We want to build a desktop six-axis robot arm for colleges and small labs that teach automation or tend a little machine on the bench. They want a real arm that students can see into and repair, not a toy. Plan on 150 a year. It has to carry 1.9 kg, gripper included, with the load's centre up to 50 mm from the middle of the tool plate, and reach at least 550 mm from the axis on which its base turns. It should turn 150° to either side, move every joint at 40°/s or more, and come back to the same point within 0.3 mm. After switch-on it must find its own zero.

It gets bolted to a bench indoors, in the dry, and works a few hours a day. The bolted-down base, cables aside, gets 380 x 200 mm. Parked, the arm must fit under a shelf 500 mm above the bench, and stay put there with the power off. One person carries it, so 14 kg at most. The control case already exists and stays separate: 24 V, 198 W at most, six step-and-direction channels (one of 4.2 A peak, five of 3 A), and 5 V for sensors. Its cables come with six GX16 round panel sockets and three keystone network jacks, which need a home on the arm.

We're a small machine shop with a few desktop printers. Two people will put these together with hand tools, and we won't make moulds or dies for this one.

**Design reasoning**

**What the load asks of each joint**

I choose 305 mm from shoulder to elbow, 222.6 from elbow to wrist and 41 from wrist to tool plate. The shoulder stands 64.2 ahead of the base axis, so the plate reaches 633 mm.

The worst case is the arm level and straight. The load's centre is then 0.619 m from the shoulder: 1.9 x 9.81 x 0.619 = 11.5 N m. I estimate 14 N m for the arm's own weight, so the shoulder needs about 25.5 N m. The elbow needs 1.9 x 9.81 x 0.314 = 5.9 N m, plus about 2 for the forearm. With the load 91 mm from the wrist axis, wrist pitch and forearm roll need 1.7 N m each. The base only accelerates: with about 1.7 kg m² at full reach, 60°/s in 0.2 s takes 9 N m.

**Folding under the shelf**

The shoulder axis is 175 mm up. Parked with the upper arm upright, the elbow's end would stand at 175 + 305 + 31 = 511 mm, over the limit. I lean the upper arm 49.5° back and fold the forearm forward, 19° below level. The top is then about 430 mm with its cable loop.

This pose also answers most of the power-off question. The arm's weight lies behind the shoulder, so it settles back 5.5° until a lobe on the shoulder's tension ring meets a screw head. The forearm sinks onto its own stop. Brakes would also hold the arm elsewhere, at the price of mass at every joint. Without them a raised arm can fall on a hand, so before release the J2, J3, J4 and J5 motors need spring-applied brakes. J2's must hold over 25.5 / 50 = 0.51 N m, J3's 7.9 / 50 = 0.16, J4's 1.7 / (14 x 2.8) = 0.04 and J5's, at 140 N on the screw, 140 x 0.008 / 2π = 0.18. Still to be worked out are their room at the motors' rear ends, where the encoders sit, and the way of their leads. The brief lists no output on the control case to release them, so it must be given one, and that needs the buyer's word.

**Where the motors go**

The channels suit encoder steppers. Each motor carries a 4,000-count encoder, and each joint has a microswitch for zero. At the shoulder, one count is 360 / (4,000 x 50) = 0.0018°.

| Joint | Drive | Needed | Rated | Peak |
|---|---|---|---|---|
| J1 base | 10:1 gearbox, 15:60 belt | 9 N m | 14 | 14.8 |
| J2 shoulder | 50:1 gearbox | 25.5 | 36 | 54 |
| J3 elbow | 50:1 gearbox, 1:1 belt | 7.9 | 15 | 17.5 |
| J4 roll | 14:1 gearbox, 10:28 belt | 1.7 | 4 | 4.4 |
| J5 pitch | 8 mm lead screw and belt | 1.7 | 2.7 | 3 |
| J6 tool | 19:1 gearbox | 0.9 | 1.7 | 1.9 |

- **Base.** A gearmotor on the axis under the turret is 89.5 mm long. In place of the 19 mm belt space it lifts the arm by 70 and uses up the shelf height. Without the belt's 4:1 it would also give only 0.39 x 10 x 0.95 = 3.7 N m. So the motor stands behind the turret.
- **Shoulder.** A 42 mm motor gives 0.39 x 50 x 0.9 = 17.55 N m, which is too little. The 57 mm motor takes the 4.2 A channel and sits on the axis, opposite the arm.
- **Elbow.** A gearmotor on the elbow axis would stick out about 100 mm beside the arm and add 0.606 x 9.81 x 0.225 = 1.3 N m at the shoulder. I put it 80 mm from the shoulder, with an HTD belt to the elbow.
- **Wrist pitch.** The motor sits behind the elbow, and its screw runs through the forearm tube. At the wrist it would cost about 0.44 x 9.81 x 0.29 = 1.3 N m more at the elbow.

**Keeping play out of a long arm**

With bearings 43 mm apart in the turret, 0.02 mm of play becomes 0.02 x 633 / 43 = 0.29 mm at the tool, which is nearly the whole allowance. So base and shoulder each turn in two tapered roller bearings, preloaded by set screws. The elbow pairs a tapered bearing with a needle thrust bearing. The forearm tube runs in two needle bearings between two thrust stacks. Needles run straight on the tube and the idler post, so both are case-hardened 16MnCr5, ground.

**The elbow belt's pull**

At 15 N m the belt pulls 15 / 0.0191 = 785 N, 20 mm out from the gearbox face. I don't want that on an 8 mm overhung shaft. A steel bridge stands between the belt's runs and carries a 6802 bearing in the pulley's outer end, 24 mm from the gearbox face. With stiff supports the gearbox keeps 4/24 of the load, or 131 N, and somewhat more from the belt's preload and as the bridge gives. Bridge and motor slide together when the belt is tensioned.

**Plates, blocks and covers**

Most structural pieces are 6061-T6, milled from plate or block, or turned. In steel, the base plate and upper arm alone would add about 2.6 kg and break the 14 kg limit. Base plate, platform and motor support share one 12.7 mm thickness. The upper arm is 9.5 mm thick and 62 wide, with a 16 mm root at the shoulder. At its weakest section, across the motor window and bolt holes, 25.5 N m / 3,740 mm³ gives 7 MPa, so stiffness and thread length set the thickness.

Covers, cable channel and rear box are printed in PLA, since there will be no moulds. They have flat faces to print on, and screws that bite in plastic are thread-forming. The J4 bracket is laser-cut, bent steel. Motors, gearboxes, bearings, belts, small pulleys, switches and screws are bought.

**Cables across five moving joints**

Leads run outside the joints in tied loops, where students can see and replace them. They are gripped on both sides of every joint they cross. Two bundles enter the rear box and end on a passive junction board. The box's rear wall holds the six round sockets and three network jacks.

**Putting it together by hand**

1. Bearings go into the turret and shoulder housing. The turret goes on the base plate, platform and spindle close it, and its preload is set.
2. Large pulley, base motor and belt follow, then the tray with board and box.
3. The upper arm goes into the shoulder, then the shoulder's gearmotor. That gearmotor's ends are wider than its barrel, so a split clamp closes round it and the gearbox stays shut.
4. The elbow belt goes over the motor's pulley first, and the elbow pulley goes in with the belt round it. Both pulleys have flanges, and the mount's 4 mm of slide isn't enough to lift the belt over.
5. Forearm, wrist, leads and covers follow. The arm cover comes off with sixteen screws for belt service.

**Check against the brief**

- Payload 1.9 kg, 50 mm off the plate: not met yet. Rated torque suffices at all six joints, but the belts are too weak. To be tested at the J6 gearbox, whose own bearings carry the tool plate: 18.6 N x 0.069 m = 1.3 N m of bending, and for the life of all four belts.
- Reach 550 mm: met, 633.
- Turn 150° each way: met, 170.
- 40°/s: met by the drives' ratings; the slowest are shoulder and elbow at 45.
- Return within 0.3 mm: to be tested. The encoders sit on the motors and don't see gearbox play, which shows where gravity changes side, and always at the base, where gravity takes up none. There 0.3 mm at 633 mm is 0.027°, so ahead of the belt's 4:1 the J1 gearbox may have 0.11° at most. Its maker must confirm that, or a gearbox with less play must replace it.
- Finding zero: met, one switch per joint.
- Base 380 x 200 mm: met, 327 x 165.
- Bolted to a bench: met, four 6.6 mm holes through plate and tray take M6 bolts.
- Indoors, a few hours a day: not shown for the PLA belt cap, 1.5 mm from the J6 motor. PLA softens near 60 °C and steppers can run hotter, so the motor's temperature must be measured, and the cap may need a plastic that stands more heat.
- Parked under 500 mm: met, about 430.
- Staying put unpowered: not met yet. Parked, shoulder and elbow may settle about 5.5° and then rest on their stops. The wrist has no stop there and may droop under a heavy tool. An off-centre tool must park heavy side down, so that J4 and J6 stay still. Elsewhere the arm can fall. Both wait for the brakes.
- 14 kg: met as drawn, 12.25. The model still has the weak belts and no brakes; brakes and larger belt drives may add 1.75 at most.
- 198 W: to be tested. All joints at rated torque and speed deliver 66 W; the rest must cover losses and brakes.
- Sockets and jacks: all nine openings are there. A panel socket's short thread could be lost in the box's 5 mm wall, so behind the round ones the wall is 3 mm, in a band 21.6 mm high for their nuts. To be tested with the sockets that come with the cables: whether their threads reach through with room for the nuts.
- 150 a year, no moulds or dies, hand assembly: met, with a hand press for the bearings.

Weak spots, all still open:

- The J5 carrier's linear bearings see an estimated 195 N each at J5's rated torque, against 206 static. The 3 N m peak would take them to about 217, over that limit; the payload asks only 1.7 N m, or 123 N each. Before release the bearings must be larger, or the J5 driver's current set to keep the torque well below 2.7 N m.
- The J5 motor takes the screw's thrust, 2.7 / 0.0121 = 223 N, and 3 / 0.0121 = 248 at its peak, so it is ordered for 250. Friction in belt and guides comes on top, so the peak may pass that; the same current limit, or a motor for more thrust, must prevent it.
- The XL belts are only 9.5 mm wide. At rated torque J1's pulls 14 / 0.0485 = 289 N, J5's 223 and J4's 4 / 0.0226 = 177, against the 50 N or so that handbooks allow at this width, so their life needs a test. So does that of the elbow's 10 mm HTD belt at 785 N. Even the 1.7 N m needed at J5 puts 140 N on its belt, and a torn belt drops the load past any brake. Before release all four must be resized from the maker's tables at rated torque, and may need more room. J1's and J4's pulls also bend their gearboxes' overhung shafts, 22 and 19 mm from the faces: these need checking against the makers' radial limits, or an outer bearing like the elbow's.
- The left cable bundle has only about 5 mm to spare at the worst pose, by estimate. To be tested through the joints' whole travel, with the J4 and J5 brakes' leads in it. If it draws tight, its loops must be longer.
- The wrist hangs on one side and gives slightly under belt pull. How much is to be worked out with the resized belt.

design.py (build123d, millimetres) builds the pieces and their assembly, and ends with product, the parts list, where each made piece names the folder of its shop programs. Its other words: bodies: what moves as one, the first standing still; joins: how the copies of a body hold; joints: a tree, each at 0 in the pose drawn; couples: gears, screws, belts and cables; followers: pushed along until they touch; cables: drawn only; order: each copy with the way it comes from, and how far; show: about six seconds of the product at work; stands: false if it is held, hung or bolted down; mounted: what a wall, door or bench holds; bends: pressed aside as the other moves; yearly: how many are made in a year; spec: the ratings, loads, sizes and flows of such a product; drives: what moves each axis; tools: tool points with their payload. Part 1 of 4:

FILE: design.py
from collections import namedtuple
from math import acos, asin, atan2, cos, degrees, dist, pi, radians, sin, sqrt, tan

from build123d import *


# ---------------------------------------------------------------- axes and pose
J2_X, J2_Z = -64.2, 175
UPPER_ARM, FOREARM, TOOL_FACE = 305, 222.6, 41
LEAN, DIP = 49.5, 19  # upper arm back from upright, forearm below level

# ---------------------------------------------------------------- standards
PITCH = {2: 0.4, 3: 0.5, 4: 0.7, 5: 0.8, 6: 1, 8: 1.25}  # ISO 261 coarse
PILOT = {2: 1.7, 3: 2.55}  # for thread-forming screws in plastic
TAP_DRILL = {2: 1.6, 3: 2.5, 4: 3.3, 5: 4.2, 6: 5, 8: 6.8}
CLEARANCE = {2: 2.4, 3: 3.4, 4: 4.5, 6: 6.6}  # ISO 273 medium
CAP_HEAD = {2: 3.8, 3: 5.5, 4: 7, 6: 10, 8: 13}  # ISO 4762
COUNTERBORE = {3: 6.2, 4: 7.6, 6: 10.6}
SUNK_HEAD = 2.24  # ISO 10642, in thread diameters
HEX_KEY = {2: 1.5, 3: 2.5, 4: 3, 6: 5, 8: 6}
SMALL_KEY = {3: 2, 4: 2.5, 6: 4}
DRILL_POINT = 140
LEAD_IN, INSIDE_CORNER = 0.5, 3.3
PRESS, LIGHT_PRESS, CUP_PRESS, SLIP = 0.02, 0.01, 0.04, 0.03  # on the diameter
SLOT_PLAY = 0.15  # between a milled tongue and its groove
XL_PITCH, XL_LINE, XL_WIDTH, XL_BACK, XL_TOOTH = 5.08, 0.25, 9.5, 1, 1.3  # ISO 5296
XL_GROOVE, HOB_MODULE, HOB_ANGLE = 1.65, 1.5, 20  # XL grooves, cut with a stock hob
HOB_WIDEN = {60: 0, 28: 0.3}  # by teeth: the flanks come within 0.06 of the ISO 5294 groove
HTD_PITCH, HTD_LINE, HTD_WIDTH, HTD_BACK, HTD_TOOTH = 5, 0.57, 10, 1.7, 2.1  # HTD 5M

Tapered = namedtuple("Tapered", "bore outside width cone cup")  # ISO 355
B32009, B30206 = Tapered(45, 75, 20, 20, 15.5), Tapered(30, 62, 17.25, 16, 14)
B30204, B30203 = Tapered(20, 47, 15.25, 14, 12), Tapered(17, 40, 13.25, 12, 11)
AXK3552, NTA1625 = (35, 52), (25.4, 39.7)  # needle thrust cages, bore and outside
CAGE, AS_WASHER, TRA_WASHER, TRD_WASHER = 2, 1, 0.8, 3.2
STACK = TRA_WASHER + CAGE + TRD_WASHER
B1616, HK1614, LM5UU, B688 = (25.4, 31.75, 25.4), (16, 22, 14), (5, 10, 15), (8, 16, 5)
B6802, B6802_RINGS = (15, 24, 5), (17.9, 18.3)  # ISO 15; outside of the inner ring, and bore of the outer one with its shields

# Gearmotors, from the output face backward: front flange, ring gear, neck, square adaptor, motor, encoder.
Drive = namedtuple("Drive", "frame motor barrel front ring neck adaptor pilot shaft reach key bolts thread")
J1_DRIVE = Drive(42, 40, 41, 12.5, 20, 5, 6, 22, 8, 23.5, 2, 32, 4)
J2_DRIVE = Drive(57, 56, 56, 14, 35.3, 2, 14, 38, 14, 32, 5, 49, 3)
J3_DRIVE = J1_DRIVE._replace(front=13.5, ring=22, neck=10, adaptor=12)
J4_DRIVE = Drive(28, 51, 26, 8, 24, 1.5, 3.5, 14, 6, 22, 0, 20, 3)
J5_DRIVE = Drive(42, 48, 0, 0, 0, 0, 0, 22, 8, 203, 0, 31 * sqrt(2), 3)  # NEMA 17 face, T8 x 8 screw
J6_DRIVE = Drive(35, 28, 32, 8, 25, 3, 2, 16, 6, 18, 0, 0, 0)
MOTOR_SHAFT, END_BELL, PILOT_HEIGHT, ENCODER, SHAFT_FLAT, LEAD_NOTCH = 5, 8, 2, 6, 0.5, 4.8
NEMA_SQUARE, MOTOR_FLANGE = {28: 23, 35: 26, 42: 31, 57: 47.14}, 5
MOTOR_PLUG = (5, 12.4, 5.7)  # JST XH, four ways
SLEEVE, WIRE, THIN_WIRE = 4.5, 1.7, 1.3  # a sleeved lead, and the room of a motor's and a switch's wire
TIE_WIDTH, MOTOR_TIES = 3.6, {"J1": -17, "J3": -25, "J5": -13, "J4": -25, "J6": -14}  # behind the motor's face

SWITCH = (27.8, 15.9, 10.3)  # V-156 roller lever switch
SWITCH_HOLES = [(11.1, -5.15), (-11.1, 5.15)]
ROLLER_AT, ROLLER_D, LEVER_WIDTH = (22, 15), 4.8, 4.6
LEVER_ROOT, SMALL_LEVER_ROOT, LEVER_TANG = (-8, SWITCH[1] / 2), (-8, 4.75), 3  # the tang is held in the case
LEVER_PIVOT, LEVER_PIN = (LEVER_ROOT[0], LEVER_ROOT[1] - 2), 1.6
BLADE = (10, 0.5, 4.8)
BLADES = {"COM": (-10, -10.95), "NO": (-22.9, -3), "NC": (-22.9, 2.5)}  # their tips; COM is the cranked one under the case
SMALL_BLADES = {"COM": (-8, -8), "NO": (0, -8), "NC": (8, -8)}  # COM is at the lever's root
SMALL_SWITCH, SMALL_SWITCH_HOLES = (19.8, 9.5, 6.4), [(-4.75, -1.9), (4.75, -1.9)]  # SS-5GL

# ---------------------------------------------------------------- base
SPACER_HEIGHT, TRAY_HEIGHT, PLATE = 19, 9.5, 12.7
PLATE_TOP = SPACER_HEIGHT + PLATE
NOSE_X, NOSE_R, TAIL_HALF, WAIST_HALF, SPACER_WALL = -7.5, 74.5, 46, 51.5, 10.5
BOX_X, BOX_DEPTH, BOX_HALF, BOX_TOP_HALF = 205, 80, 82.5, 72.5
BOX_FRONT = BOX_X - BOX_DEPTH / 2
BOX_KNEE, BOX_TOP, BOX_WALL, BOX_CORNER, LID = 36, 83, 5, 8, 4
PLATE_END = BOX_FRONT - 0.2
GX16_HOLE, GX16_PITCH, GX16_Z = 16.2, 24.5, 32.5  # GX16 panel socket
GX16_WALL, GX16_NUT = 3, 21.6  # the wall left for its thread, and the room for its nut
KEYSTONE, KEYSTONE_PITCH, KEYSTONE_Z = (14.8, 16.2), 28.5, 63.5  # keystone jack, 14.5 x 16 at its face
KEYSTONE_FRAME, KEYSTONE_DEPTH, KEYSTONE_LIP, KEYSTONE_CATCH = 19.4, 10, 1.8, 1.5  # its lug and latch catch on this frame
OVAL_AT, OVAL, CABLE_HOLE_AT, CABLE_HOLE = (55, 62), (10, 6.5), (51, 65), 25
BENCH_HOLES = [(x, s * y) for x, y in ((-48.5, 49), (53, 49.5)) for s in (1, -1)]
PLATE_SCREWS = [(x, s * y) for x, y in ((NOSE_X, 69), (110.5, 47)) for s in (1, -1)]
LID_SCREWS = [(BOX_X + x, y) for x in (-34, 34) for y in (-65.5, 0, 65.5)]
BOX_SCREWS = [(BOX_X + x, y) for x in (-32, 32) for y in (-74.5, 74.5)]
BOARD, BOARD_HOLE, BOARD_LIFT = (62, 132, 1.6), 3.2, 5
BOARD_SCREWS = [(x, y) for x in (-26.5, 26.5) for y in (-61.5, 0, 61.5)]
BOARD_ROWS = {"switch": -19.5, "encoder": -12, "motor": -3, "driver": 7.5, "controller": 17}  # JST headers: VH for motors, XH for signals
BOARD_COLUMNS = {joint: 47.5 - 19 * k for k, joint in enumerate(("J1", "J2", "J3", "J4", "J5", "J6"))}
XH_PITCH, VH_PITCH = 2.5, 3.96
SADDLE_Y, SADDLE_Z, SADDLE_BAR, SADDLE_WIDTH, SADDLE_SLOT = 67.5, 44, (3, 4), 10, 3.2

TURRET_D, TURRET_HEIGHT, TURRET_SINK, TURRET_FLAT, TURRET_COLLAR, TURRET_WAIST = 88, 63, 3, 42.5, 12, 66
TURRET_Z = PLATE_TOP - TURRET_SINK
TURRET_TOP = TURRET_Z + TURRET_HEIGHT
CONE_GAP = 0.5  # between a cone and what stands still beside it
J1_SEAT_LOW = B32009.width + CONE_GAP
J1_BELT_Z, J1_TEETH = 8.2, (60, 15)
J1_CENTRES = 128.2  # for a 180XL037 belt, so that the shoulder clears it
J1_PULLEY_Z, J1_PULLEY_WIDTH, J1_PULLEY_DISH, J1_SPIGOT = 5, 13.5, 4, 20
J1_SWITCH_AT = (0, 63.5)

MOUNT, MOUNT_SLOT, MOUNT_RAIL = (56, 62, 6), 40, 26.5  # slotted motor mount of J1 and J3
MOUNT_FLOOR = 3.5  # the gearbox is let into the mount, so that its shaft reaches under the belt
MOUNT_BOLTS = [(x, s * MOUNT_RAIL) for x in (-16, 12) for s in (1, -1)]
WASHER = 0.8

# ---------------------------------------------------------------- shoulder
PLATFORM_Z, PLATFORM_R, PLATFORM_FRONT, PLATFORM_SIDE, PLATFORM_SINK = TURRET_TOP + 1, 48.5, -66, 41, 3
PLATFORM_TOP = PLATFORM_Z + PLATE
FOOT_FRONT, FOOT_REAR = -86, -1  # the toe is drawn in a little, to clear the J1 motor
HOUSING_R, HOUSING_IN, HOUSING_WIDTH, HOUSING_WAIST = 37.5, 6.5, 42, 55
SCOOP_X, SCOOP_R = 10, 34.7
HOUSING_SCREWS = [(-44, -27), (-30, -40), (-14, -41)]
FRONT_SCREWS, FRONT_SEAT = (-14, -41), 12
SUPPORT_R, SUPPORT_SLIT, SUPPORT_SCREWS, SUPPORT_CABLE = 38, 3.5, (-8.5, -31.5, -54.5), (18, -51.5, 14)
CLAMP_SCREW_AT = (11, 33.2)
SUPPORT_LEDGE, HEEL_SCREW_AT, HEEL_SCREW_LENGTH = -39, (-28, -CLAMP_SCREW_AT[1]), 40  # the ring's front half is a cap, so that the gearmotor goes in whole
J2_FACE = 7.4  # the gearbox's face, right of the middle
J2_SPACER = (4.3, 7, 5)  # on the four screws that take the motor's torque into the support
J2_STOP_AT, J2_STOP, J2_LOBE_R, J2_LOBE = (38.5, -35), 5.5, 41, 20  # a screw's head meets the ring's lobe so far behind the parked pose
J2_SWITCH_AT, J2_DOG_ANGLE = (-15, -53.6), -119.2  # its lever points at the axis

# ---------------------------------------------------------------- upper arm: x along it, z out to the left
ROOT_IN, ARM_IN, ARM_OUT, ARM_HALF = 49, 55.5, 65, 31
J2_FLANGE_D, J2_FLANGE, J2_MOUTH = 50, 5, 20.5
RING_D, RING, RING_SINK = 56, 7, 1.5
J2_INNER_CONE = HOUSING_IN - CONE_GAP
RING_Z = J2_INNER_CONE - CONE_GAP - RING
J3_CENTRES, J3_TEETH = 225, 24  # HTD 570-5M
J3_MOTOR_U = UPPER_ARM - J3_CENTRES
J3_FLANGE_Z, J3_BELT_Z = 65.5, 67  # the pulleys' inner flanges, and the belt
J3_SLIDE, BRIDGE_GAP = 4, 0.5  # the J3 mount's travel each way, and the room round the bridge that goes with it
BRIDGE_WIDTH, BRIDGE, BRIDGE_POST, BRIDGE_END, BRIDGE_CORNER, BRIDGE_CHAMFER = 28, 4, 22, 40, 6, 0.3  # carries the motor pulley's outer end
BRIDGE_SOLE, BRIDGE_STEP, BRIDGE_SPIGOT, BRIDGE_BORE = 23, 2.5, 1.2, 16  # its base, which stands on the mount
BRIDGE_SCREWS, BRIDGE_SINK, PIN_HOLLOW = [(27, -8.5), (27, 8.5), (35, 0)], 4.5, (11, 3)
BRIDGE_PIN_D, RING_RELIEF = B6802[0] - PRESS, (22, 0.4)  # the pin slides in the 6802, whose inner ring stands over a relief in the pulley
COVER_FROM, COVER_SPACER, COVER, COVER_WALL, COVER_RAIL, COVER_PAIR = 72, 15.5, 4.5, 9, 26, 2.9
COVER_SINK, COVER_ROUND = 1.5, 3.5
COVER_MID, COVER_HALF = (COVER_FROM + UPPER_ARM) / 2, (UPPER_ARM - COVER_FROM) / 2
COVER_SCREWS = [(x, s * COVER_RAIL) for x in (COVER_PAIR, 60, COVER_HALF) for s in (1, -1)]
COVER_SCREWS += [(COVER_HALF + COVER_RAIL, s * COVER_PAIR) for s in (1, -1)]
CHANNEL_LUGS, CHANNEL_RAIL, CHANNEL_LENGTH, CHANNEL_EDGE, CHANNEL_WALL = (35, 105), -34, 260, -51, 2.5
CHANNEL_SADDLE, CHANNEL_BUNDLE = 94, (-42.6, 66.5)  # the bundle is tied to each half of the spacer
CUP_IN, CUP_SPIGOT_D, CUP_SPIGOT, CUP_SHOULDER, CUP_WAIST = 36.5, 49, 2, 2.5, 36
ELBOW_FACE, ELBOW_SPIGOT_D, ELBOW_SPIGOT = 26.3, 20, 2
J3_THRUST_Z = CUP_IN - CONE_GAP
J3_BEARING_Z = J3_THRUST_Z + 2 * AS_WASHER + CAGE + CUP_SHOULDER
RETAINER_Z, RETAINER_D, RETAINER = J3_BEARING_Z + B30204.width, 30, 3.75
J3_SHAFT, J3_SHAFT_Z, J3_LOCK_Z = (8, 50, 2), 28.5, 31.2  # diameter, length, key
J3_KEY_FLOOR = J3_SHAFT[0] / 2 - 1.2  # DIN 6885, from the shaft's axis
J3_SWITCH_AT, J3_SWITCH_TURN, STOP_AT, STOP_PLATE, STOP_POST = (245.6, -18.7), -22, (271.9, -26.4), 3, 16

# ---------------------------------------------------------------- elbow and forearm: x forward, y up, z to the right
J4_REAR, J4_FRONT, J4_HALF_HEIGHT, J4_HALF = -17, 34.5, 18.5, 19
J4_MOUNT, J4_MOUNT_REAR, J4_TAB = 11, -15, (18.8, -50)
J3_CAM_R, J3_CAM_WIDTH, J3_CAM_INSIDE = 35, 6, ARM_HALF + 0.6  # the tab's end, about the J3 axis
J4_MOUNT_SCREWS, J4_MOUNT_SEAT = [(-9, 14.2), (27, 14.2), (9, -14.2)], 5
BRACKET, BRACKET_BEND, BRACKET_WIDTH, BRACKET_REAR, BRACKET_CHIN = 3.04, 2.6, 30, -9, 15.5
BRACKET_SCREWS = [(x, y) for x in (-3, 17.5) for y in (-10, 10)]
BRACKET_GAP, THIN_NUT, M3_FLATS = 6.2, 1.5, 5.5  # the four screws jack the bracket 3 either way, to fit and tension the J4 belt
J4_FACE, J4_CENTRES, J4_TEETH, J4_BELT_U, J4_PULLEY_U = 27, 59.2, (28, 10), 41, 32.5  # 86XL037
J4_SWITCH_AT, J4_SWITCH_TURN = (9.6, 0), 140
TUBE_D, TUBE_BORE, TUBE_FROM, TUBE_TO, TUBE_SEAT = 25.35, 19.05, -38, 72.5, 25.38
HUB_U, HUB = J4_FRONT + STACK + 0.3, 10.7
COLLAR_D, COLLAR, COLLAR_WEB, COLLAR_LOCK, COLLAR_SINK_D, LUG = 51.5, 19, 7.5, 11.5, 6, 5.4  # the J5 motor mount
LUG_ANGLES, LUG_INSIDE, RAMP_AT, RAMP_SLOPE, RAMP_LENGTH = (-95, 76), 20.6, (23, 60), 18, 8
J5_FACE = J4_REAR - STACK - COLLAR
J5_REAR, J5_FRONT, J5_HALF_HEIGHT, J5_LEFT, J5_RIGHT = 52, 160, 25.5, -22, 25
POCKET_FROM, POCKET_TO, POCKET_HALF, POCKET_FLOOR, POCKET_CORNER = 74, 155, 19.5, -12, 5.7
TUBE_LOCKS, NUT_ROOM = (60, 69), 22.5
RODS, ROD_HOLE, ROD_FROM, ROD_LENGTH, ROD_LOCK = [(s * 9.5, 13.2) for s in (1, -1)], 5.01, 65, 95, 157.5
CARRIER_U, CARRIER, CARRIER_HALF, CARRIER_LOW, CARRIER_TOP = 102, 27, 18.5, -11.5, 21
BUSHES, BUSH_LOCKS, BUSH_SEAT = (-5, 15), (4, 22), 10.01  # linear bearings 20 apart from the carrier's rear, set screws, H7 seats
SCREW_SEAT = 4  # depth of the 688's seat
SEAT_LOCK_U, SEAT_LOCK_BORE, SEAT_LOCK_SINK = 157.6, 3.2, 9  # a set screw under the J5 switch keeps the 688 in that seat
SCREW_TIP_D, SCREW_TIP = B688[0] - SLIP, 7  # the lead screw is ordered with this journal, +-0.01, which slides in the 688's bore
NUT = (10.2, 15, 22, 3.5)  # T8 flange nut: body, length, flange, flange thickness
CLAMP, CLAMP_U, CLAMP_Z, CLAMP_EDGE, CLAMP_SCREWS = (16, 21.5, 18.5), 119, 19.5, 17, [(-4.5, 0), (4.5, 0)]
CLAMP_SLOT, CLAMP_GROOVE, CLAMP_GROOVE_SINK = 1.2, 2.6, 0.3  # for the belt's back, and for three of its teeth
J5_CENTRES, J5_TEETH, J5_BELT_Z, J5_PULLEY_TOP = 152.4, 15, 28, 46  # 150XL037
IDLER_U = FOREARM - J5_CENTRES
IDLER_BLOCK, IDLER_SCREWS, IDLER_SEAT, IDLER_FLANGE = (15, 38, 6), [(0, -14.5), (0, 14.5)], 2.7, 2.3
IDLER_ROOM, JACK_Y, JACK_NOTCH = 10, -5, (3, 9)  # a screw draws the block back and tensions the J5 belt
J5_SWITCH_U = 155.6
WRIST_ARM_FROM, WRIST_ARM_HALF, WRIST_BOSS_R, WRIST_ARM_OUT, WRIST_BOSS_IN = 106, 24.5, 23.5, -34, -19
TONGUE, TONGUE_HEIGHT, WRIST_SLOT_TO = 10, 2, 157
RELIEF_AT, RELIEF_R, RELIEF_DEPTH = (-28, 20.8), 40, 7.5  # in the arm's inner edges, where the J6 trip screw passes
WRIST_ARM_SCREWS = [(u, s * 16.3) for u in (112.5, 132.3, 152.1) for s in (1, -1)]
SIDE_REAR, SIDE_STEP, SIDE_FRONT, SIDE_HALF, SIDE_NOSE_HALF = 52.3, 150, 243, 26.5, 21
SIDE_SPACER, SIDE_PLATE, SIDE_SINK, SIDE_ROUND, BELT_CAP, SIDE_WINDOW = 17, 3, 1, 2.4, 6, 20.5
NOSE_BOSS = (6, 1)  # lengthens the threads in the belt cap
NOSE_RECESS, NOSE_SLOT = NOSE_BOSS[0] + 0.5, NOSE_BOSS[0] + 1.5  # the front pair of bosses locates the cap, the other four stand in slots
NOSE_SLOT_CORNER, NOSE_MOUTH = 2.4, 4.5  # all six recesses are open to the belt's room
SIDE_SCREWS = [(u, s * v) for u, v in ((56.3, 12), (65, 22.4), (104.5, 22.4), (144.5, 22.4)) for s in (1, -1)]
NOSE_SCREWS = [(u, s * v) for u, v in ((167, 17.2), (197.5, 17.2), (236.5, 12)) for s in (1, -1)]
DUCT, DUCT_WALL, DUCT_WAY = (18, 15.5), 2, [(147, 33), (86, 33), (64, 12)]

# ---------------------------------------------------------------- wrist: origin on the J5 axis
J6_REAR, J6_FRONT, J6_HALF_HEIGHT, J6_HALF = -14, 22, 22, 18
J6_SHOULDER, J6_POST_END, J6_PIN_D, J6_PIN_END = J6_HALF + CONE_GAP, -33.7, 8, 47.5
J6_LOCKS, J6_SWITCH_U = (1, 9), 8
J6_PIN_FLAT, J6_FLAT_FROM, J6_FLAT = 3, 39.5, 6  # four flats, so far from the pin's axis; the J5 pulley's set screws take any two
CAP_D, CAP_RIM, CAP_OUT, CAP_SEAT = 43, -34.5, -45, -38.8
FLANGE_HUB_D, FLANGE_FROM, FLANGE_D, FLANGE_WIDTH, FLANGE_PLATE, FLANGE_LOCK, FLANGE_CORNER = 28, 24.5, 68, 34, 4, 30.5, 6
TOOL_HOLES = [(0, s * y) for y in (16.5, 23, 29.5) for s in (1, -1)]
PEG_U, PEG_TOP = 32.7, 30


# ================================================================ places and patterns
def facing(point, way, x_dir=None):
    """A place whose z points the given way."""
    return Plane(point, x_dir=x_dir, z_dir=way).location


def circle_of(radius, count, start=0):
    return [polar(radius, start + k * 360 / count) for k in range(count)]


def polar(radius, angle):
    return radius * cos(radians(angle)), radius * sin(radians(angle))


def above(points, z):
    """Holes or screws that enter from above at height z."""
    return [Pos(x, y, z) for x, y in points]


def below(points, z):
    return [Pos(x, y, z) * Rot(180, 0, 0) for x, y in points]


def radial(radius, angles, z):
    return [facing((*polar(radius, a), z), (*polar(1, a), 0)) for a in angles]


def shifted(points, x, y=0, turn=0):
    c, s = polar(1, turn)
    return [(x + a * c - b * s, y + a * s + b * c) for a, b in points]


def xl_radius(teeth):
    """Over the teeth of an XL pulley."""
    return teeth * XL_PITCH / (2 * pi) - XL_LINE


HTD_RADIUS = J3_TEETH * HTD_PITCH / (2 * pi) - HTD_LINE
TURRET_SCREWS = circle_of(40.75, 8, 22.5)
PULLEY_SCREWS, PLATFORM_SCREWS, J1_PRELOAD = circle_of(18, 4, 45), circle_of(17, 6, 30), circle_of(26.5, 4)
J1_TRIP = polar(52.5, 166)
SPINDLE_SCREWS, RING_SCREWS, J2_PRELOAD = circle_of(19, 8), circle_of(11.3, 6, 30), circle_of(18.5, 4)
CUP_SCREWS, RETAINER_SCREWS = circle_of(27, 6, 18.3), circle_of(7.2, 4, 45)
ELBOW_SCREWS = [polar(25.5, a) for a in (68, 90, 112)]
ELBOW_SUNK_SCREWS = [(x, -y) for x, y in ELBOW_SCREWS]
HUB_PRELOAD, J5_PRELOAD, QUARTERS = circle_of(16.7, 4, 45), circle_of(16, 6, 15), (0, 90, 180, 270)
NUT_SCREWS = circle_of(8, 3, 270)
J2_MOTOR_SCREWS = circle_of(NEMA_SQUARE[J2_DRIVE.frame] / sqrt(2), 4, 45)
ARM_COVER_SCREWS = shifted(COVER_SCREWS, COVER_MID) + shifted(COVER_SCREWS, COVER_MID, turn=180)
CHANNEL_SCREWS = [(s * x, CHANNEL_RAIL) for x in CHANNEL_LUGS for s in (1, -1)]

SIDE = facing((J2_X, 0, J2_Z), (0, -1, 0), (1, 0, 0))  # on the J2 axis, y up
UPPER = SIDE * Rot(0, 0, 90 - LEAN)
J3_AXIS = UPPER * Pos(UPPER_ARM, 0, 0)
FORE = J3_AXIS * Rot(0, 0, 90 + LEAN + DIP) * Rot(180, 0, 0)
ELBOW = FORE * Rot(180, 0, 0)  # turns with the forearm, z out to the left
FORWARD = facing((0, 0, 0), (1, 0, 0), (0, 1, 0))  # z forward, x up
TUBE = FORE * FORWARD
UNDER = FORE * facing((0, -J4_HALF_HEIGHT, 0), (0, -1, 0), (1, 0, 0))  # under the J4 housing, z down
WRIST = FORE * Pos(FOREARM, 0, 0)
TOOL = WRIST * FORWARD
J2_HOUSING = SIDE * Pos(0, 0, HOUSING_IN)
SUPPORT = SIDE * Pos(0, 0, -PLATFORM_SIDE - PLATE)
J1_MOUNT = Pos(J1_CENTRES, 0, PLATE_TOP) * Rot(0, 0, 180)
J3_MOUNT = UPPER * Pos(J3_MOTOR_U, 0, ARM_IN) * Rot(180, 0, 0)
BRIDGE_AT = UPPER * Pos(J3_MOTOR_U, 0, ARM_OUT)
J1_GEARBOX = J1_MOUNT * Pos(0, 0, MOUNT_FLOOR) * Rot(180, 0, 0)
J2_GEARBOX = SIDE * Pos(0, 0, -J2_FACE)
J3_GEARBOX = J3_MOUNT * Pos(0, 0, MOUNT_FLOOR) * Rot(180, 0, 0)
J4_GEARBOX = TUBE * Pos(-J4_CENTRES, 0, J4_FACE)
J5_MOTOR = TUBE * Pos(0, 0, J5_FACE)
J6_GEARBOX = TOOL * Pos(0, 0, J6_FRONT)
J1_SWITCH = facing((TURRET_FLAT, *J1_SWITCH_AT), (1, 0, 0), (0, 0, 1))
J2_SWITCH_ON_HOUSING = Pos(*J2_SWITCH_AT) * Rot(0, 0, 90) * Rot(180, 0, 0)
J2_SWITCH = J2_HOUSING * J2_SWITCH_ON_HOUSING
J3_SWITCH = UPPER * Pos(*J3_SWITCH_AT, ARM_IN - STOP_PLATE - SWITCH[2]) * Rot(0, 0, J3_SWITCH_TURN)
J4_SWITCH = FORE * Pos(*J4_SWITCH_AT, J4_HALF) * Rot(0, 0, J4_SWITCH_TURN)
J5_SWITCH_ON_HOUSING = Pos(J5_SWITCH_U, 0, J5_RIGHT) * Rot(0, 0, 90)
J6_SWITCH_ON_HOUSING = facing((J6_SWITCH_U, J6_HALF_HEIGHT, 0), (0, 1, 0), (1, 0, 0))
J5_SWITCH, J6_SWITCH = FORE * J5_SWITCH_ON_HOUSING, WRIST * J6_SWITCH_ON_HOUSING
CARRIER_AT = TUBE * Pos(0, 0, CARRIER_U)
CLAMP_AT = FORE * Pos(CLAMP_U, 0, CLAMP_Z)
IDLER_AT = FORE * Pos(IDLER_U, 0, J5_RIGHT)


def gearbox_length(drive):
    return drive.front + drive.ring + drive.neck + drive.adaptor


def motor_face(drive, turn=0):
    return Pos(0, 0, -gearbox_length(drive)) * Rot(0, 0, turn)


# A motor's plug lies on its +x side.
J1_MOTOR, J2_MOTOR = J1_GEARBOX * motor_face(J1_DRIVE, 180), J2_GEARBOX * motor_face(J2_DRIVE, -90)
J3_MOTOR, J4_MOTOR = J3_GEARBOX * motor_face(J3_DRIVE, -90), J4_GEARBOX * motor_face(J4_DRIVE)
J5_MOTOR, J6_MOTOR = J5_MOTOR * Rot(0, 0, -90), J6_GEARBOX * motor_face(J6_DRIVE)


# ================================================================ sketches and holes
def corners(points):
    """A turned section's corners: a point (r, z, c) is chamfered by c."""
    out = []
    for k, point in enumerate(points):
        if len(point) == 2:
            out.append(point)
            continue
        r, z, c = point
        for other in (points[k - 1], points[(k + 1) % len(points)]):
            share = c / dist((r, z), other[:2])
            out.append((r + (other[0] - r) * share, z + (other[1] - z) * share))
    return out


def section(points):
    """The face in XZ that a turned piece is revolved from."""
    return Face(Wire.make_polygon([(r, 0, z) for r, z in corners(points)]))


def sleeve(bore, outside, z0, z1, c=0):
    """Section of a plain ring."""
    points = [(bore / 2, z0), (outside / 2, z0), (outside / 2, z1), (bore / 2, z1)]
    return [(r, z, c) if c and r else (r, z) for r, z in points]


def wrap(*wheels):
    """The outline drawn taut round circles (x, y, r), taken counter-clockwise."""
    pairs = list(zip(wheels, wheels[1:] + wheels[:1]))
    normals = [degrees(atan2(b[1] - a[1], b[0] - a[0]) - acos((a[2] - b[2]) / dist(a[:2], b[:2]))) for a, b in pairs]

    def rim(wheel, angle):
        return Vector(wheel[:2]) + Vector(polar(wheel[2], angle))

    edges = []
    for k, (a, b) in enumerate(pairs):
        if a[2]:
            middle = normals[k - 1] + (normals[k] - normals[k - 1]) % 360 / 2
            edges.append(Edge.make_three_point_arc(rim(a, normals[k - 1]), rim(a, middle), rim(a, normals[k])))
        edges.append(Edge.make_line(rim(a, normals[k]), rim(b, normals[k])))
    return Face(Wire(edges))


def drilled(*steps):
    """Cuts a stepped hole (diameter, depth), ... at each current place."""
    points = [(0, 0), *[(d / 2, -depth) for d, depth in steps]]
    points += [(0, points[-1][1])] if points[-1][0] else []
    add(Solid.revolve(section(points), 360, Axis.Z), mode=Mode.SUBTRACT)


def plain(d, depth):
    drilled((d, 0), (d, depth))


def point_of(d):
    return d / 2 / tan(radians(DRILL_POINT / 2))


def blind(d, depth):
    drilled((d, 0), (d, depth), (0, depth + point_of(d)))


def tapped(d, engaged):
    """A blind thread for a screw that enters so far."""
    core, thread, hole = TAP_DRILL[d], engaged + 1.6 * PITCH[d], engaged + 3.2 * PITCH[d]
    drilled((d, 0), (d, thread), (core, thread), (core, hole), (0, hole + point_of(core)))


def countersunk(d, depth):
    drilled((SUNK_HEAD * d, 0), (CLEARANCE[d], (SUNK_HEAD * d - CLEARANCE[d]) / 2), (CLEARANCE[d], depth))


def counterbored(d, sink, depth):
    drilled((COUNTERBORE[d], 0), (COUNTERBORE[d], sink), (CLEARANCE[d], sink), (CLEARANCE[d], depth))


def seat(d, depth, far_mouth=False):
    """A bore with its lead-in."""
    end = [(d, depth - LEAD_IN), (d + 2 * LEAD_IN, depth)] if far_mouth else [(d, depth)]
    drilled((d + 2 * LEAD_IN, 0), (d, LEAD_IN), *end)


def keyway(bore, key, z0, z1):
    """DIN 6885 keyway on the +x side of a bore."""
    with Locations((0, 0, z0)):
        Box(keyway_depth(bore, key), key, z1 - z0, align=(Align.MIN, Align.CENTER, Align.MIN), mode=Mode.SUBTRACT)


def keyway_depth(bore, key):
    return bore / 2 + {2: 1, 5: 2.3}[key]


def hob_shift(teeth):
    return (xl_radius(teeth) - XL_GROOVE) / HOB_MODULE - teeth / 2 + 1.25


def xl_grooves(teeth):
    """The grooves of an XL pulley, with straight flanks."""
    pitch_r, angle = teeth * HOB_MODULE / 2, radians(HOB_ANGLE)
    gap = HOB_MODULE * (pi / 2 - 2 * hob_shift(teeth) * tan(angle)) + HOB_WIDEN[teeth]
    flank = []
    for r in (xl_radius(teeth) - XL_GROOVE, xl_radius(teeth) + 0.1):
        there = acos(pitch_r * cos(angle) / r)
        flank.append(polar(r, degrees(gap / 2 / pitch_r + tan(there) - there - tan(angle) + angle)))
    groove = Face(Wire.make_polygon([(x, -y) for x, y in flank] + flank[::-1]))
    return [Rot(0, 0, k * 360 / teeth) * groove for k in range(teeth)]


def near(vertices, *points):
    return [min(vertices, key=lambda v: dist((v.X, v.Y), p)) for p in points]


def both(x, y):
    return (x, y), (x, -y)


LOW = (Align.CENTER, Align.CENTER, Align.MIN)
HIGH = (Align.CENTER, Align.CENTER, Align.MAX)


# ================================================================ base
def plate_outline():
    return wrap((NOSE_X, 0, NOSE_R), (PLATE_END, -TAIL_HALF, 0), (PLATE_END, TAIL_HALF, 0))


def make_base_tray():
    """The spacer round the J1 belt, in one with the floor of the box."""
    with BuildPart() as part:
        with BuildSketch() as outline:
            add(plate_outline())
            with Locations((BOX_FRONT / 2, 0)):
                Rectangle(BOX_FRONT, 2 * WAIST_HALF)
            with Locations((BOX_X, 0)):
                RectangleRounded(BOX_DEPTH, 2 * BOX_HALF, BOX_CORNER)
            fillet(near(outline.vertices(), *both(BOX_FRONT, WAIST_HALF)), 10)
            fillet(near(outline.vertices(), *both(133, WAIST_HALF)), 150)
        extrude(amount=SPACER_HEIGHT)
        with Locations((PLATE_END, 0, TRAY_HEIGHT)):
            Box(2 * BOX_DEPTH, 3 * BOX_HALF, SPACER_HEIGHT, align=(Align.MIN, Align.CENTER, Align.MIN), mode=Mode.SUBTRACT)
        with BuildSketch() as room:
            add(wrap((NOSE_X, 0, NOSE_R - SPACER_WALL), (148, -27, 8), (148, 27, 8)))
            with Locations(*BENCH_HOLES):
                Circle(8, mode=Mode.SUBTRACT)
            fillet([v for v in room.vertices() if min(dist((v.X, v.Y), p) for p in BENCH_HOLES) < 8.1], 7)
        extrude(amount=SPACER_HEIGHT, mode=Mode.SUBTRACT)
        with Locations(*above(BENCH_HOLES, SPACER_HEIGHT)):
            plain(CLEARANCE[6], SPACER_HEIGHT)
        with Locations(*above(PLATE_SCREWS, SPACER_HEIGHT)):
            tapped(4, 8)
        with Locations(*above(shifted(BOARD_SCREWS, BOX_X), TRAY_HEIGHT)):
            tapped(3, 5.4)
        with Locations(*below(BOX_SCREWS, 0)):
            countersunk(3, TRAY_HEIGHT)
    return part.part


def make_base_plate():
    with BuildPart() as part:
        extrude(plate_outline(), PLATE)
        with Locations((0, 0, PLATE)):
            seat(TURRET_D + 0.1, TURRET_SINK)
            plain(56, PLATE)
        with BuildSketch():  # the J1 motor's pulley goes through
            with Locations((J1_CENTRES, 0)):
                SlotCenterToCenter(8, 32)
        extrude(amount=PLATE, mode=Mode.SUBTRACT)
        with Locations(*below(TURRET_SCREWS, 0)):
            countersunk(4, PLATE)
        with Locations(*above(BENCH_HOLES, PLATE)):
            plain(CLEARANCE[6], PLATE)
        with Locations(*above(PLATE_SCREWS, PLATE)):
            counterbored(4, 4.5, PLATE)
        with Locations(*above(shifted(MOUNT_BOLTS, J1_CENTRES, turn=180), PLATE)):
            plain(4, PLATE)
    return part.part


def box_body(inset):
    """The box's outside, or the room in it: upright to the knee, then its ends curve in."""
    with BuildPart() as body:
        for share in (0, 0.5, 1):
            with BuildSketch(Plane.XY.offset(BOX_KNEE + share * (BOX_TOP - BOX_KNEE))):
                RectangleRounded(BOX_DEPTH - 2 * inset, 2 * (BOX_HALF - share ** 2 * (BOX_HALF - BOX_TOP_HALF) - inset), BOX_CORNER - inset)
        loft()
        extrude(body.faces().sort_by(Axis.Z)[0], BOX_KNEE - TRAY_HEIGHT)
    return body.part


def tie_saddle():
    """A bar between two gussets on the box's end wall; the tie that grips a bundle goes round it"""
    wall, low, high = BOX_HALF - BOX_WALL / 2, SADDLE_Z - SADDLE_BAR[1] / 2, SADDLE_Z + SADDLE_BAR[1] / 2
    with BuildPart() as saddle:
        with BuildSketch(Plane.YZ):
            Polygon((SADDLE_Y, high), (SADDLE_Y, low), (wall, low - (wall - SADDLE_Y)), (wall, high), align=None)
        extrude(amount=SADDLE_WIDTH / 2, both=True)
        with BuildSketch(Plane.YZ), Locations((SADDLE_Y + SADDLE_BAR[0] / 2, SADDLE_Z)):
            Rectangle(SADDLE_BAR[0] + 6, 20)
            Rectangle(*SADDLE_BAR, mode=Mode.SUBTRACT)
        extrude(amount=SADDLE_SLOT / 2, both=True, mode=Mode.SUBTRACT)
    return saddle.part


def keystone_room():
    """Seen from the side, from the window's sill at the wall's outside: the face, pockets for latch and lug, and the frame."""
    face, top, frame = -KEYSTONE_LIP, KEYSTONE_FRAME + KEYSTONE_CATCH, KEYSTONE_LIP - KEYSTONE_DEPTH
    behind = -KEYSTONE_DEPTH - 1
    return [(0, 0), (0, KEYSTONE[1]), (face, KEYSTONE[1]), (face, top), (frame, top), (frame, KEYSTONE_FRAME), (behind, KEYSTONE_FRAME),
            (behind, 0), (frame, 0), (frame, -KEYSTONE_CATCH), (-BOX_WALL, -KEYSTONE_CATCH), (-BOX_WALL, 0)]

def make_box():
    sill = KEYSTONE_Z - KEYSTONE[1] / 2
    with BuildPart() as part:
        add(box_body(0))
        add(box_body(BOX_WALL), mode=Mode.SUBTRACT)
        with Locations(*above(shifted(BOX_SCREWS, -BOX_X), TRAY_HEIGHT)):
            Cylinder(5, 12, align=LOW)
        with BuildSketch(Plane.XZ):  # a ledge for the lid's screws under each long edge
            for side in (1, -1):
                Polygon(*[(side * (BOX_DEPTH / 2 - x), BOX_TOP - z) for x, z in ((3, 0), (10.5, 0), (10.5, 9), (3, 18))][::side], align=None)
        ledges = extrude(amount=BOX_HALF, both=True, mode=Mode.PRIVATE)
        add(ledges & box_body(BOX_WALL / 2))
        with BuildSketch(Plane.YZ.offset(BOX_DEPTH / 2)):
            with Locations((0, GX16_Z)), GridLocations(GX16_PITCH, 0, 6, 1):
                Circle(GX16_HOLE / 2)
            with Locations(OVAL_AT):
                SlotOverall(*OVAL, rotation=90)
        extrude(amount=-3 * BOX_WALL, mode=Mode.SUBTRACT)
        with BuildSketch(Plane.XZ), Locations((BOX_DEPTH / 2, GX16_Z)):  # the wall is thinner behind the round sockets; the slope prints unsupported
            Polygon((-GX16_WALL, -GX16_NUT / 2), (-GX16_WALL, GX16_NUT / 2), (-BOX_WALL, GX16_NUT / 2 + BOX_WALL - GX16_WALL),
                    (-BOX_WALL, -GX16_NUT / 2), align=None)
        extrude(amount=(5 * GX16_PITCH + GX16_NUT) / 2, both=True, mode=Mode.SUBTRACT)
        with BuildSketch(Plane.XZ), Locations((BOX_DEPTH / 2, sill)):  # the wall is thicker behind the keystone windows
            Polygon((-3, -11), (-3, KEYSTONE_FRAME), (-KEYSTONE_DEPTH, KEYSTONE_FRAME), (-KEYSTONE_DEPTH, -4), align=None)
        extrude(amount=KEYSTONE_PITCH + KEYSTONE[0] / 2 + 3, both=True)
        with BuildSketch(*[Plane.XZ.offset(k * KEYSTONE_PITCH) for k in (-1, 0, 1)]), Locations((BOX_DEPTH / 2, sill)):
            Polygon(*keystone_room(), align=None)
        extrude(amount=KEYSTONE[0] / 2, both=True, mode=Mode.SUBTRACT)
        with Locations(*[facing((-BOX_DEPTH / 2, s * CABLE_HOLE_AT[0], CABLE_HOLE_AT[1]), (-1, 0, 0)) for s in (1, -1)]):
            seat(CABLE_HOLE, 3 * BOX_WALL)
        with Locations(*[facing((-BOX_DEPTH / 2, s * MOUNT_RAIL, PLATE_TOP + MOUNT[2] / 2), (-1, 0, 0)) for s in (1, -1)]):
            plain(4, BOX_WALL)  # a key goes through to the J1 belt's tension screws
        with Locations(Rot(0, 0, 0), Rot(0, 0, 180)):
            add(tie_saddle())
        with Locations(*above(shifted(LID_SCREWS, -BOX_X), BOX_TOP)):
            plain(PILOT[3], 8)
        with Locations(*below(shifted(BOX_SCREWS, -BOX_X), TRAY_HEIGHT)):
            blind(PILOT[3], 8)
    return part.part


def make_box_lid():
    with BuildPart() as part:
        with BuildSketch():
            RectangleRounded(BOX_DEPTH, 2 * BOX_TOP_HALF, BOX_CORNER)
        extrude(amount=LID)
        fillet(part.edges().group_by(Axis.Z)[-1], 3)
        with Locations(*above(shifted(LID_SCREWS, -BOX_X), LID)):
            plain(CLEARANCE[3], LID)
    return part.part


def make_junction_board():
    """Gathers the arm's leads for the cables to the control case"""
    with BuildPart() as part:
        with BuildSketch():
            Rectangle(*BOARD[:2])
            with Locations(*BOARD_SCREWS):
                Circle(BOARD_HOLE / 2, mode=Mode.SUBTRACT)
        extrude(amount=BOARD[2])
    return part.part


J1_SEAT_R = (B32009.outside - PRESS) / 2
TURRET_SECTION = [
    (J1_SEAT_R, 0, LEAD_IN), (TURRET_D / 2, 0, LEAD_IN), (TURRET_D / 2, TURRET_HEIGHT, LEAD_IN),
    (J1_SEAT_R, TURRET_HEIGHT, LEAD_IN), (J1_SEAT_R, TURRET_HEIGHT - B32009.width),
    (TURRET_WAIST / 2, TURRET_HEIGHT - B32009.width), (TURRET_WAIST / 2, J1_SEAT_LOW), (J1_SEAT_R, J1_SEAT_LOW)]


def make_turret():
    with BuildPart() as part:
        revolve(section(TURRET_SECTION), Axis.Z)
        with Locations((TURRET_FLAT, 0, TURRET_COLLAR)):  # the J1 switch's flat
            Box(5, 40, TURRET_HEIGHT, align=(Align.MIN, Align.CENTER, Align.MIN), mode=Mode.SUBTRACT)
        with Locations(*below(TURRET_SCREWS, 0)):
            tapped(4, 6.3)
        with Locations(*[Pos(0, 0, -TURRET_Z) * J1_SWITCH * place for place in above(SWITCH_HOLES, 0)]):
            plain(3, 12)
    return part.part


J1_SPINDLE_Z = J1_PULLEY_Z + J1_PULLEY_WIDTH
J1_SPINDLE_LENGTH = PLATFORM_Z + PLATFORM_SINK - J1_SPINDLE_Z
J1_FLANGE = TURRET_Z + CONE_GAP - J1_SPINDLE_Z
J1_SHANK_R = (B32009.bore + PRESS) / 2
J1_SPINDLE_SECTION = [
    (0, -7), ((J1_SPIGOT - SLIP) / 2, -7, LEAD_IN), ((J1_SPIGOT - SLIP) / 2, 0), (26.5, 0, LEAD_IN),
    (26.5, J1_FLANGE, LEAD_IN), (J1_SHANK_R, J1_FLANGE), (J1_SHANK_R, J1_SPINDLE_LENGTH, 1), (0, J1_SPINDLE_LENGTH)]


def make_j1_spindle():
    with BuildPart() as part:
        revolve(section(J1_SPINDLE_SECTION), Axis.Z)
        with Locations(*below(PULLEY_SCREWS, 0)):
            tapped(6, 10.5)
        with Locations(*above(PLATFORM_SCREWS, J1_SPINDLE_LENGTH)):
            tapped(6, 9.3)
    return part.part


J1_PULLEY_SECTION = [
    (J1_SPIGOT / 2, J1_PULLEY_DISH, LEAD_IN), (36, J1_PULLEY_DISH), (36, 0, LEAD_IN), (xl_radius(J1_TEETH[0]), 0),
    (xl_radius(J1_TEETH[0]), J1_PULLEY_WIDTH), (J1_SPIGOT / 2, J1_PULLEY_WIDTH, LEAD_IN)]


def make_j1_pulley():
    with BuildPart() as part:
        revolve(section(J1_PULLEY_SECTION), Axis.Z)
        extrude(xl_grooves(J1_TEETH[0]), J1_PULLEY_WIDTH, dir=(0, 0, 1), mode=Mode.SUBTRACT)
        with Locations(*below(PULLEY_SCREWS, J1_PULLEY_DISH)):
            countersunk(6, J1_PULLEY_WIDTH)
    return part.part


def tension_screws(x):
    return [facing((x, s * MOUNT_RAIL, MOUNT[2] / 2), (-1, 0, 0)) for s in (1, -1)]


def make_motor_mount():
    with BuildPart() as part:
        with BuildSketch():
            Rectangle(*MOUNT[:2])
            with GridLocations(0, 2 * MOUNT_RAIL, 1, 2):
                SlotCenterToCenter(MOUNT_SLOT, CLEARANCE[4], mode=Mode.SUBTRACT)
        extrude(amount=MOUNT[2])
        with Locations((0, 0, MOUNT[2])):
            seat(J1_DRIVE.barrel + 0.2, MOUNT[2] - MOUNT_FLOOR)
        with Locations((0, 0, MOUNT_FLOOR)):
            seat(J1_DRIVE.pilot + SLIP, MOUNT_FLOOR)
        with Locations(*below(circle_of(J1_DRIVE.bolts / 2, 4), 0)):
            countersunk(4, MOUNT_FLOOR)
        with Locations(*tension_screws(-MOUNT[0] / 2)):
            plain(3, (MOUNT[0] - MOUNT_SLOT) / 2)
    return part.part


# ================================================================ shoulder
def make_platform():
    with BuildPart() as part:
        with BuildSketch() as outline:
            Circle(PLATFORM_R)
            with Locations((PLATFORM_FRONT, -PLATFORM_R)):
                Rectangle(-PLATFORM_FRONT, PLATFORM_R + PLATFORM_SIDE, align=Align.MIN)
            with Locations((PLATFORM_FRONT, PLATFORM_SIDE)):
                Rectangle(FOOT_REAR - PLATFORM_FRONT + 3.5, PLATFORM_R, align=Align.MIN, mode=Mode.SUBTRACT)
            fillet(near(outline.vertices(), (FOOT_REAR, PLATFORM_SIDE)), INSIDE_CORNER)
        extrude(amount=PLATE)
        with Locations(*below([(0, 0)], 0)):
            seat(2 * J1_SHANK_R + SLIP, PLATFORM_SINK)
        with Locations(*above(PLATFORM_SCREWS, PLATE)):
            counterbored(6, 3, PLATE)
        with Locations(*above(J1_PRELOAD, PLATE)):
            plain(4, PLATE)
        with Locations(*above([J1_TRIP], PLATE)):
            plain(8, PLATE)
        with Locations(*below(HOUSING_SCREWS, 0)):
            countersunk(6, PLATE)
        with Locations(*[facing((PLATFORM_FRONT, y, PLATE / 2), (-1, 0, 0)) for y in FRONT_SCREWS]):
            tapped(6, 25 - FRONT_SEAT)
        with Locations(*[facing((x, PLATFORM_SIDE, PLATE / 2), (0, 1, 0)) for x in SUPPORT_SCREWS]):
            tapped(6, 25 - PLATE)
    return part.part


DECK, KEEL = PLATFORM_TOP - J2_Z, PLATFORM_Z - J2_Z  # the platform's faces, from the J2 axis


def cheek_outline(radius):
    """Side of the J2 housing and of the motor support."""
    return wrap((0, 0, radius), (FOOT_FRONT - J2_X, KEEL, 0), (FOOT_REAR - J2_X, KEEL, 0), (FOOT_REAR - J2_X, DECK, 0))


def front_screws(x):
    return [facing((x, y, PLATFORM_Z + PLATE / 2), (-1, 0, 0)) for y in FRONT_SCREWS]


J2_SEAT = B30206.width - CONE_GAP


def make_j2_housing():
    from_base = J2_HOUSING.inverse()
    with BuildPart() as part:
        with BuildSketch():
            add(cheek_outline(HOUSING_R))
            with Locations((PLATFORM_FRONT - J2_X, KEEL)):
                Rectangle(2 * PLATFORM_R, PLATE, align=Align.MIN, mode=Mode.SUBTRACT)
        extrude(amount=HOUSING_WIDTH)
        with Locations(from_base * Pos(SCOOP_X, 0, PLATFORM_Z)):  # room for the platform's screws
            Cylinder(SCOOP_R, J2_Z, align=LOW, mode=Mode.SUBTRACT)
        with Locations(*above([(0, 0)], HOUSING_WIDTH), *below([(0, 0)], 0)):
            seat(B30206.outside - PRESS, J2_SEAT)
            plain(HOUSING_WAIST, HOUSING_WIDTH)
        with Locations(*[from_base * place for place in below(HOUSING_SCREWS, PLATFORM_TOP)]):
            tapped(6, 25 - PLATE)
        with Locations(*[from_base * place for place in front_screws(PLATFORM_FRONT - FRONT_SEAT - 15)]):
            counterbored(6, 15, 15 + FRONT_SEAT)
        with Locations(*[J2_SWITCH_ON_HOUSING * place for place in above(SWITCH_HOLES, 0)]):
            tapped(3, 5.7)
        with Locations(*below([polar(*J2_STOP_AT)], 0)):
            tapped(6, 10)
        with Locations(*radial(HOUSING_R, [90], HOUSING_WIDTH / 2)):  # grease hole
            plain(5, HOUSING_R - HOUSING_WAIST / 2 + 1)
    return part.part


SUPPORT_HOLES = [(x - J2_X, KEEL + PLATE / 2) for x in SUPPORT_SCREWS]
CLAMP_SCREW = facing((*CLAMP_SCREW_AT, PLATE / 2), (1, 0, 0))
HEEL_SCREW = facing((*HEEL_SCREW_AT, PLATE / 2), (-1, 0, 0))


def make_j2_motor_support():
    with BuildPart() as part:
        with BuildSketch() as outline:
            add(cheek_outline(SUPPORT_R))
            Circle(J2_DRIVE.barrel / 2, mode=Mode.SUBTRACT)
            with Locations(SUPPORT_CABLE[:2]):
                Circle(SUPPORT_CABLE[2] / 2, mode=Mode.SUBTRACT)
            with Locations((SUPPORT_SLIT / 2, SUPPORT_LEDGE)):  # open to the front, for the gearbox and the cap
                Rectangle(2 * SUPPORT_R, 3 * SUPPORT_R, align=(Align.MAX, Align.MIN), mode=Mode.SUBTRACT)
            fillet(near(outline.vertices(), (0, SUPPORT_LEDGE)), INSIDE_CORNER)
        extrude(amount=PLATE)
        with Locations(*above([(x, y) for x, y in J2_MOTOR_SCREWS if x > 0], PLATE)):
            plain(4, PLATE)
        with Locations(*below(SUPPORT_HOLES, 0)):
            countersunk(6, PLATE)
        with Locations(CLAMP_SCREW * Pos(0, 0, 20)):
            counterbored(4, 20, 20 + CLAMP_SCREW_AT[0])
        with Locations(HEEL_SCREW * Pos(0, 0, HEEL_SCREW_AT[0])):
            tapped(4, HEEL_SCREW_LENGTH + HEEL_SCREW_AT[0])
    return part.part


def make_j2_support_cap():
    """The front half of the clamp round the J2 gearbox, drawn to the support by a screw across each slit"""
    with BuildPart() as part:
        with BuildSketch():
            add(cheek_outline(SUPPORT_R))
            Circle(J2_DRIVE.barrel / 2, mode=Mode.SUBTRACT)
            with Locations((-SUPPORT_SLIT / 2, SUPPORT_LEDGE + SLOT_PLAY)):
                Rectangle(2 * SUPPORT_R, 3 * SUPPORT_R, align=(Align.MAX, Align.MIN), mode=Mode.INTERSECT)
        extrude(amount=PLATE)
        with Locations(*above([(x, y) for x, y in J2_MOTOR_SCREWS if x < 0], PLATE)):
            plain(4, PLATE)
        with Locations(HEEL_SCREW * Pos(0, 0, 10)):
            counterbored(4, 10, 10 - HEEL_SCREW_AT[0])
        with Locations(CLAMP_SCREW * Pos(0, 0, -CLAMP_SCREW_AT[0])):
            tapped(4, 20 - CLAMP_SCREW_AT[0])
    return part.part


# ================================================================ upper arm
J2_SHANK_R, J2_SPINDLE_END = (B30206.bore + PRESS) / 2, RING_Z + RING - RING_SINK - ARM_OUT
J2_MOUTH_DEPTH = -30
J2_SPINDLE_SECTION = [
    (J2_DRIVE.shaft / 2 + 0.01, J2_SPINDLE_END, LEAD_IN), (J2_SHANK_R, J2_SPINDLE_END, LEAD_IN), (J2_SHANK_R, 0),
    (J2_FLANGE_D / 2, 0, LEAD_IN), (J2_FLANGE_D / 2, J2_FLANGE, LEAD_IN), (J2_MOUTH / 2, J2_FLANGE, LEAD_IN),
    (J2_MOUTH / 2, J2_MOUTH_DEPTH), (J2_DRIVE.shaft / 2 + 0.01, J2_MOUTH_DEPTH)]


def make_j2_spindle():
    with BuildPart() as part:
        revolve(section(J2_SPINDLE_SECTION), Axis.Z)
        keyway(J2_DRIVE.shaft, J2_DRIVE.key, J2_SPINDLE_END, J2_MOUTH_DEPTH)
        with Locations(*above(SPINDLE_SCREWS, J2_FLANGE)):
            countersunk(4, J2_FLANGE)
        with Locations(*below(RING_SCREWS, J2_SPINDLE_END)):
            tapped(3, 6.5)
    return part.part


def make_tension_ring():
    """Preloads the J2 bearings; its lobe is the arm's rear stop"""
    flank = J2_STOP_AT[1] + degrees(asin(CAP_HEAD[6] / 2 / J2_STOP_AT[0])) + J2_STOP - (90 - LEAN)
    flanks = (flank, flank + J2_LOBE)
    with BuildPart() as part:
        with BuildSketch() as outline:
            Polygon((0, 0), *[polar(2 * J2_LOBE_R, a) for a in flanks], align=None)
            Circle(J2_LOBE_R, mode=Mode.INTERSECT)
            Circle(RING_D / 2)
            fillet(near(outline.vertices(), *[polar(RING_D / 2, a) for a in flanks]), INSIDE_CORNER)
        extrude(amount=RING)
        with Locations((0, 0, RING)):
            seat(2 * J2_SHANK_R + SLIP, RING_SINK)
            plain(J2_DRIVE.shaft + 0.5, RING)
        keyway(J2_DRIVE.shaft, J2_DRIVE.key, 0, RING)
        with Locations(*below(RING_SCREWS, 0)):
            plain(CLEARANCE[3], RING)
        with Locations(*below(J2_PRELOAD, 0)):
            plain(4, RING)
        with Locations(*radial(RING_D / 2, [J2_DOG_ANGLE], RING / 2)):
            tapped(4, 6)
    return part.part


J3_SWITCH_SCREWS = shifted(SWITCH_HOLES, *J3_SWITCH_AT, J3_SWITCH_TURN)


def bridge_outline(end, nose=BRIDGE_SOLE, sliding=False):
    """About the J3 motor's axis, from the nose to an end toward the elbow; sliding: the room that this takes as the belt is tensioned."""
    along, beside = (J3_SLIDE + BRIDGE_GAP, BRIDGE_GAP) if sliding else (0, 0)
    with BuildSketch() as outline, Locations(((end - nose) / 2, 0)):
        RectangleRounded(nose + end + 2 * along, BRIDGE_WIDTH + 2 * beside, BRIDGE_CORNER + beside)
    return outline.sketch


def make_upper_arm():
    thick, root = ARM_OUT - ARM_IN, ARM_OUT - ROOT_IN
    with BuildPart() as part:
        with BuildSketch() as outline:
            Circle(HOUSING_R)
            add(wrap((0, 0, ARM_HALF), (UPPER_ARM, 0, ARM_HALF)))
            fillet([v for v in outline.vertices() if 0 < v.X < HOUSING_R], 7)
        extrude(amount=-thick)
        # A window for the bridge's base, which the J3 mount covers, and a pocket for the base's tail
        for end, depth in ((BRIDGE_SOLE, thick), (BRIDGE_END, thick - BRIDGE_STEP + BRIDGE_GAP)):
            extrude(Pos(J3_MOTOR_U, 0) * bridge_outline(end, sliding=True), -depth, mode=Mode.SUBTRACT)
        Cylinder(HOUSING_R, root, align=HIGH)
        seat(2 * J2_SHANK_R + SLIP, root)
        with Locations(*above(SPINDLE_SCREWS, 0), *above(shifted(MOUNT_BOLTS, J3_MOTOR_U) + [STOP_AT], 0)):
            plain(4, root)
        with Locations(*above([(u, v) for u, v in ARM_COVER_SCREWS + J3_SWITCH_SCREWS if u < UPPER_ARM], 0)):
            plain(3, thick)
        with Locations(*above([(u, v) for u, v in ARM_COVER_SCREWS if u >= UPPER_ARM], 0)):
            tapped(3, 25 - COVER_SPACER - COVER + COVER_SINK)
        with Locations(*below([(UPPER_ARM, 0)], -thick)):
            seat(CUP_SPIGOT_D + SLIP, CUP_SPIGOT + CONE_GAP)
            plain(44, thick)  # the cone goes in through here
        with Locations(*above(shifted(CUP_SCREWS, UPPER_ARM), 0)):
            countersunk(3, thick)
    return part.part


def make_j3_bridge_base():
    """Sits in the J3 mount's pilot bore, on two of the gearbox's screws; its top is level with the arm's outer face"""
    thick, hub_room = ARM_OUT - ARM_IN, J3_PINION.hub_d + 2 * BRIDGE_GAP
    spigot_r, spigot_end = J3_DRIVE.pilot / 2, -thick - BRIDGE_SPIGOT
    with BuildPart() as part:
        extrude(bridge_outline(BRIDGE_END), BRIDGE_STEP - thick)
        extrude(bridge_outline(BRIDGE_SOLE), -thick)
        revolve(section([(0, spigot_end), (spigot_r, spigot_end, BRIDGE_CHAMFER), (spigot_r, -thick), (0, -thick)]), Axis.Z)
        plain(hub_room, ARM_OUT - J3_HUB_Z + BRIDGE_GAP)
        plain(BRIDGE_BORE, -spigot_end)
        with Locations(*above(gearbox_bolts(J3_DRIVE)[::2], 0)):
            counterbored(4, BRIDGE_SINK, thick)
        with Locations(*above(BRIDGE_SCREWS, 0)):
            plain(4, thick)
    return part.part


def make_j3_bridge():
    """Stands between the belt's runs and reaches over the motor's pulley; its pin takes the belt's pull off the gearbox's shaft"""
    top, pin_r, pin_end = BRIDGE_TOP - ARM_OUT, BRIDGE_PIN_D / 2, OUTBOARD_Z - ARM_OUT
    with BuildPart() as part:
        extrude(bridge_outline(BRIDGE_END, B6802[1] / 2), top)
        with Locations((BRIDGE_POST, 0, 0)):
            Box(2 * BRIDGE_POST, BRIDGE_WIDTH, top - BRIDGE, align=(Align.MAX, Align.CENTER, Align.MIN), mode=Mode.SUBTRACT)
        revolve(section([(0, pin_end), (pin_r, pin_end, BRIDGE_CHAMFER), (pin_r, top), (0, top)]), Axis.Z)
        with Locations(*below([(0, 0)], pin_end)):  # the end of the gearbox's shaft and its key turn in here
            plain(*PIN_HOLLOW)
        with Locations(*above(BRIDGE_SCREWS, top)):
            counterbored(4, BRIDGE_SINK, top)
    return part.part
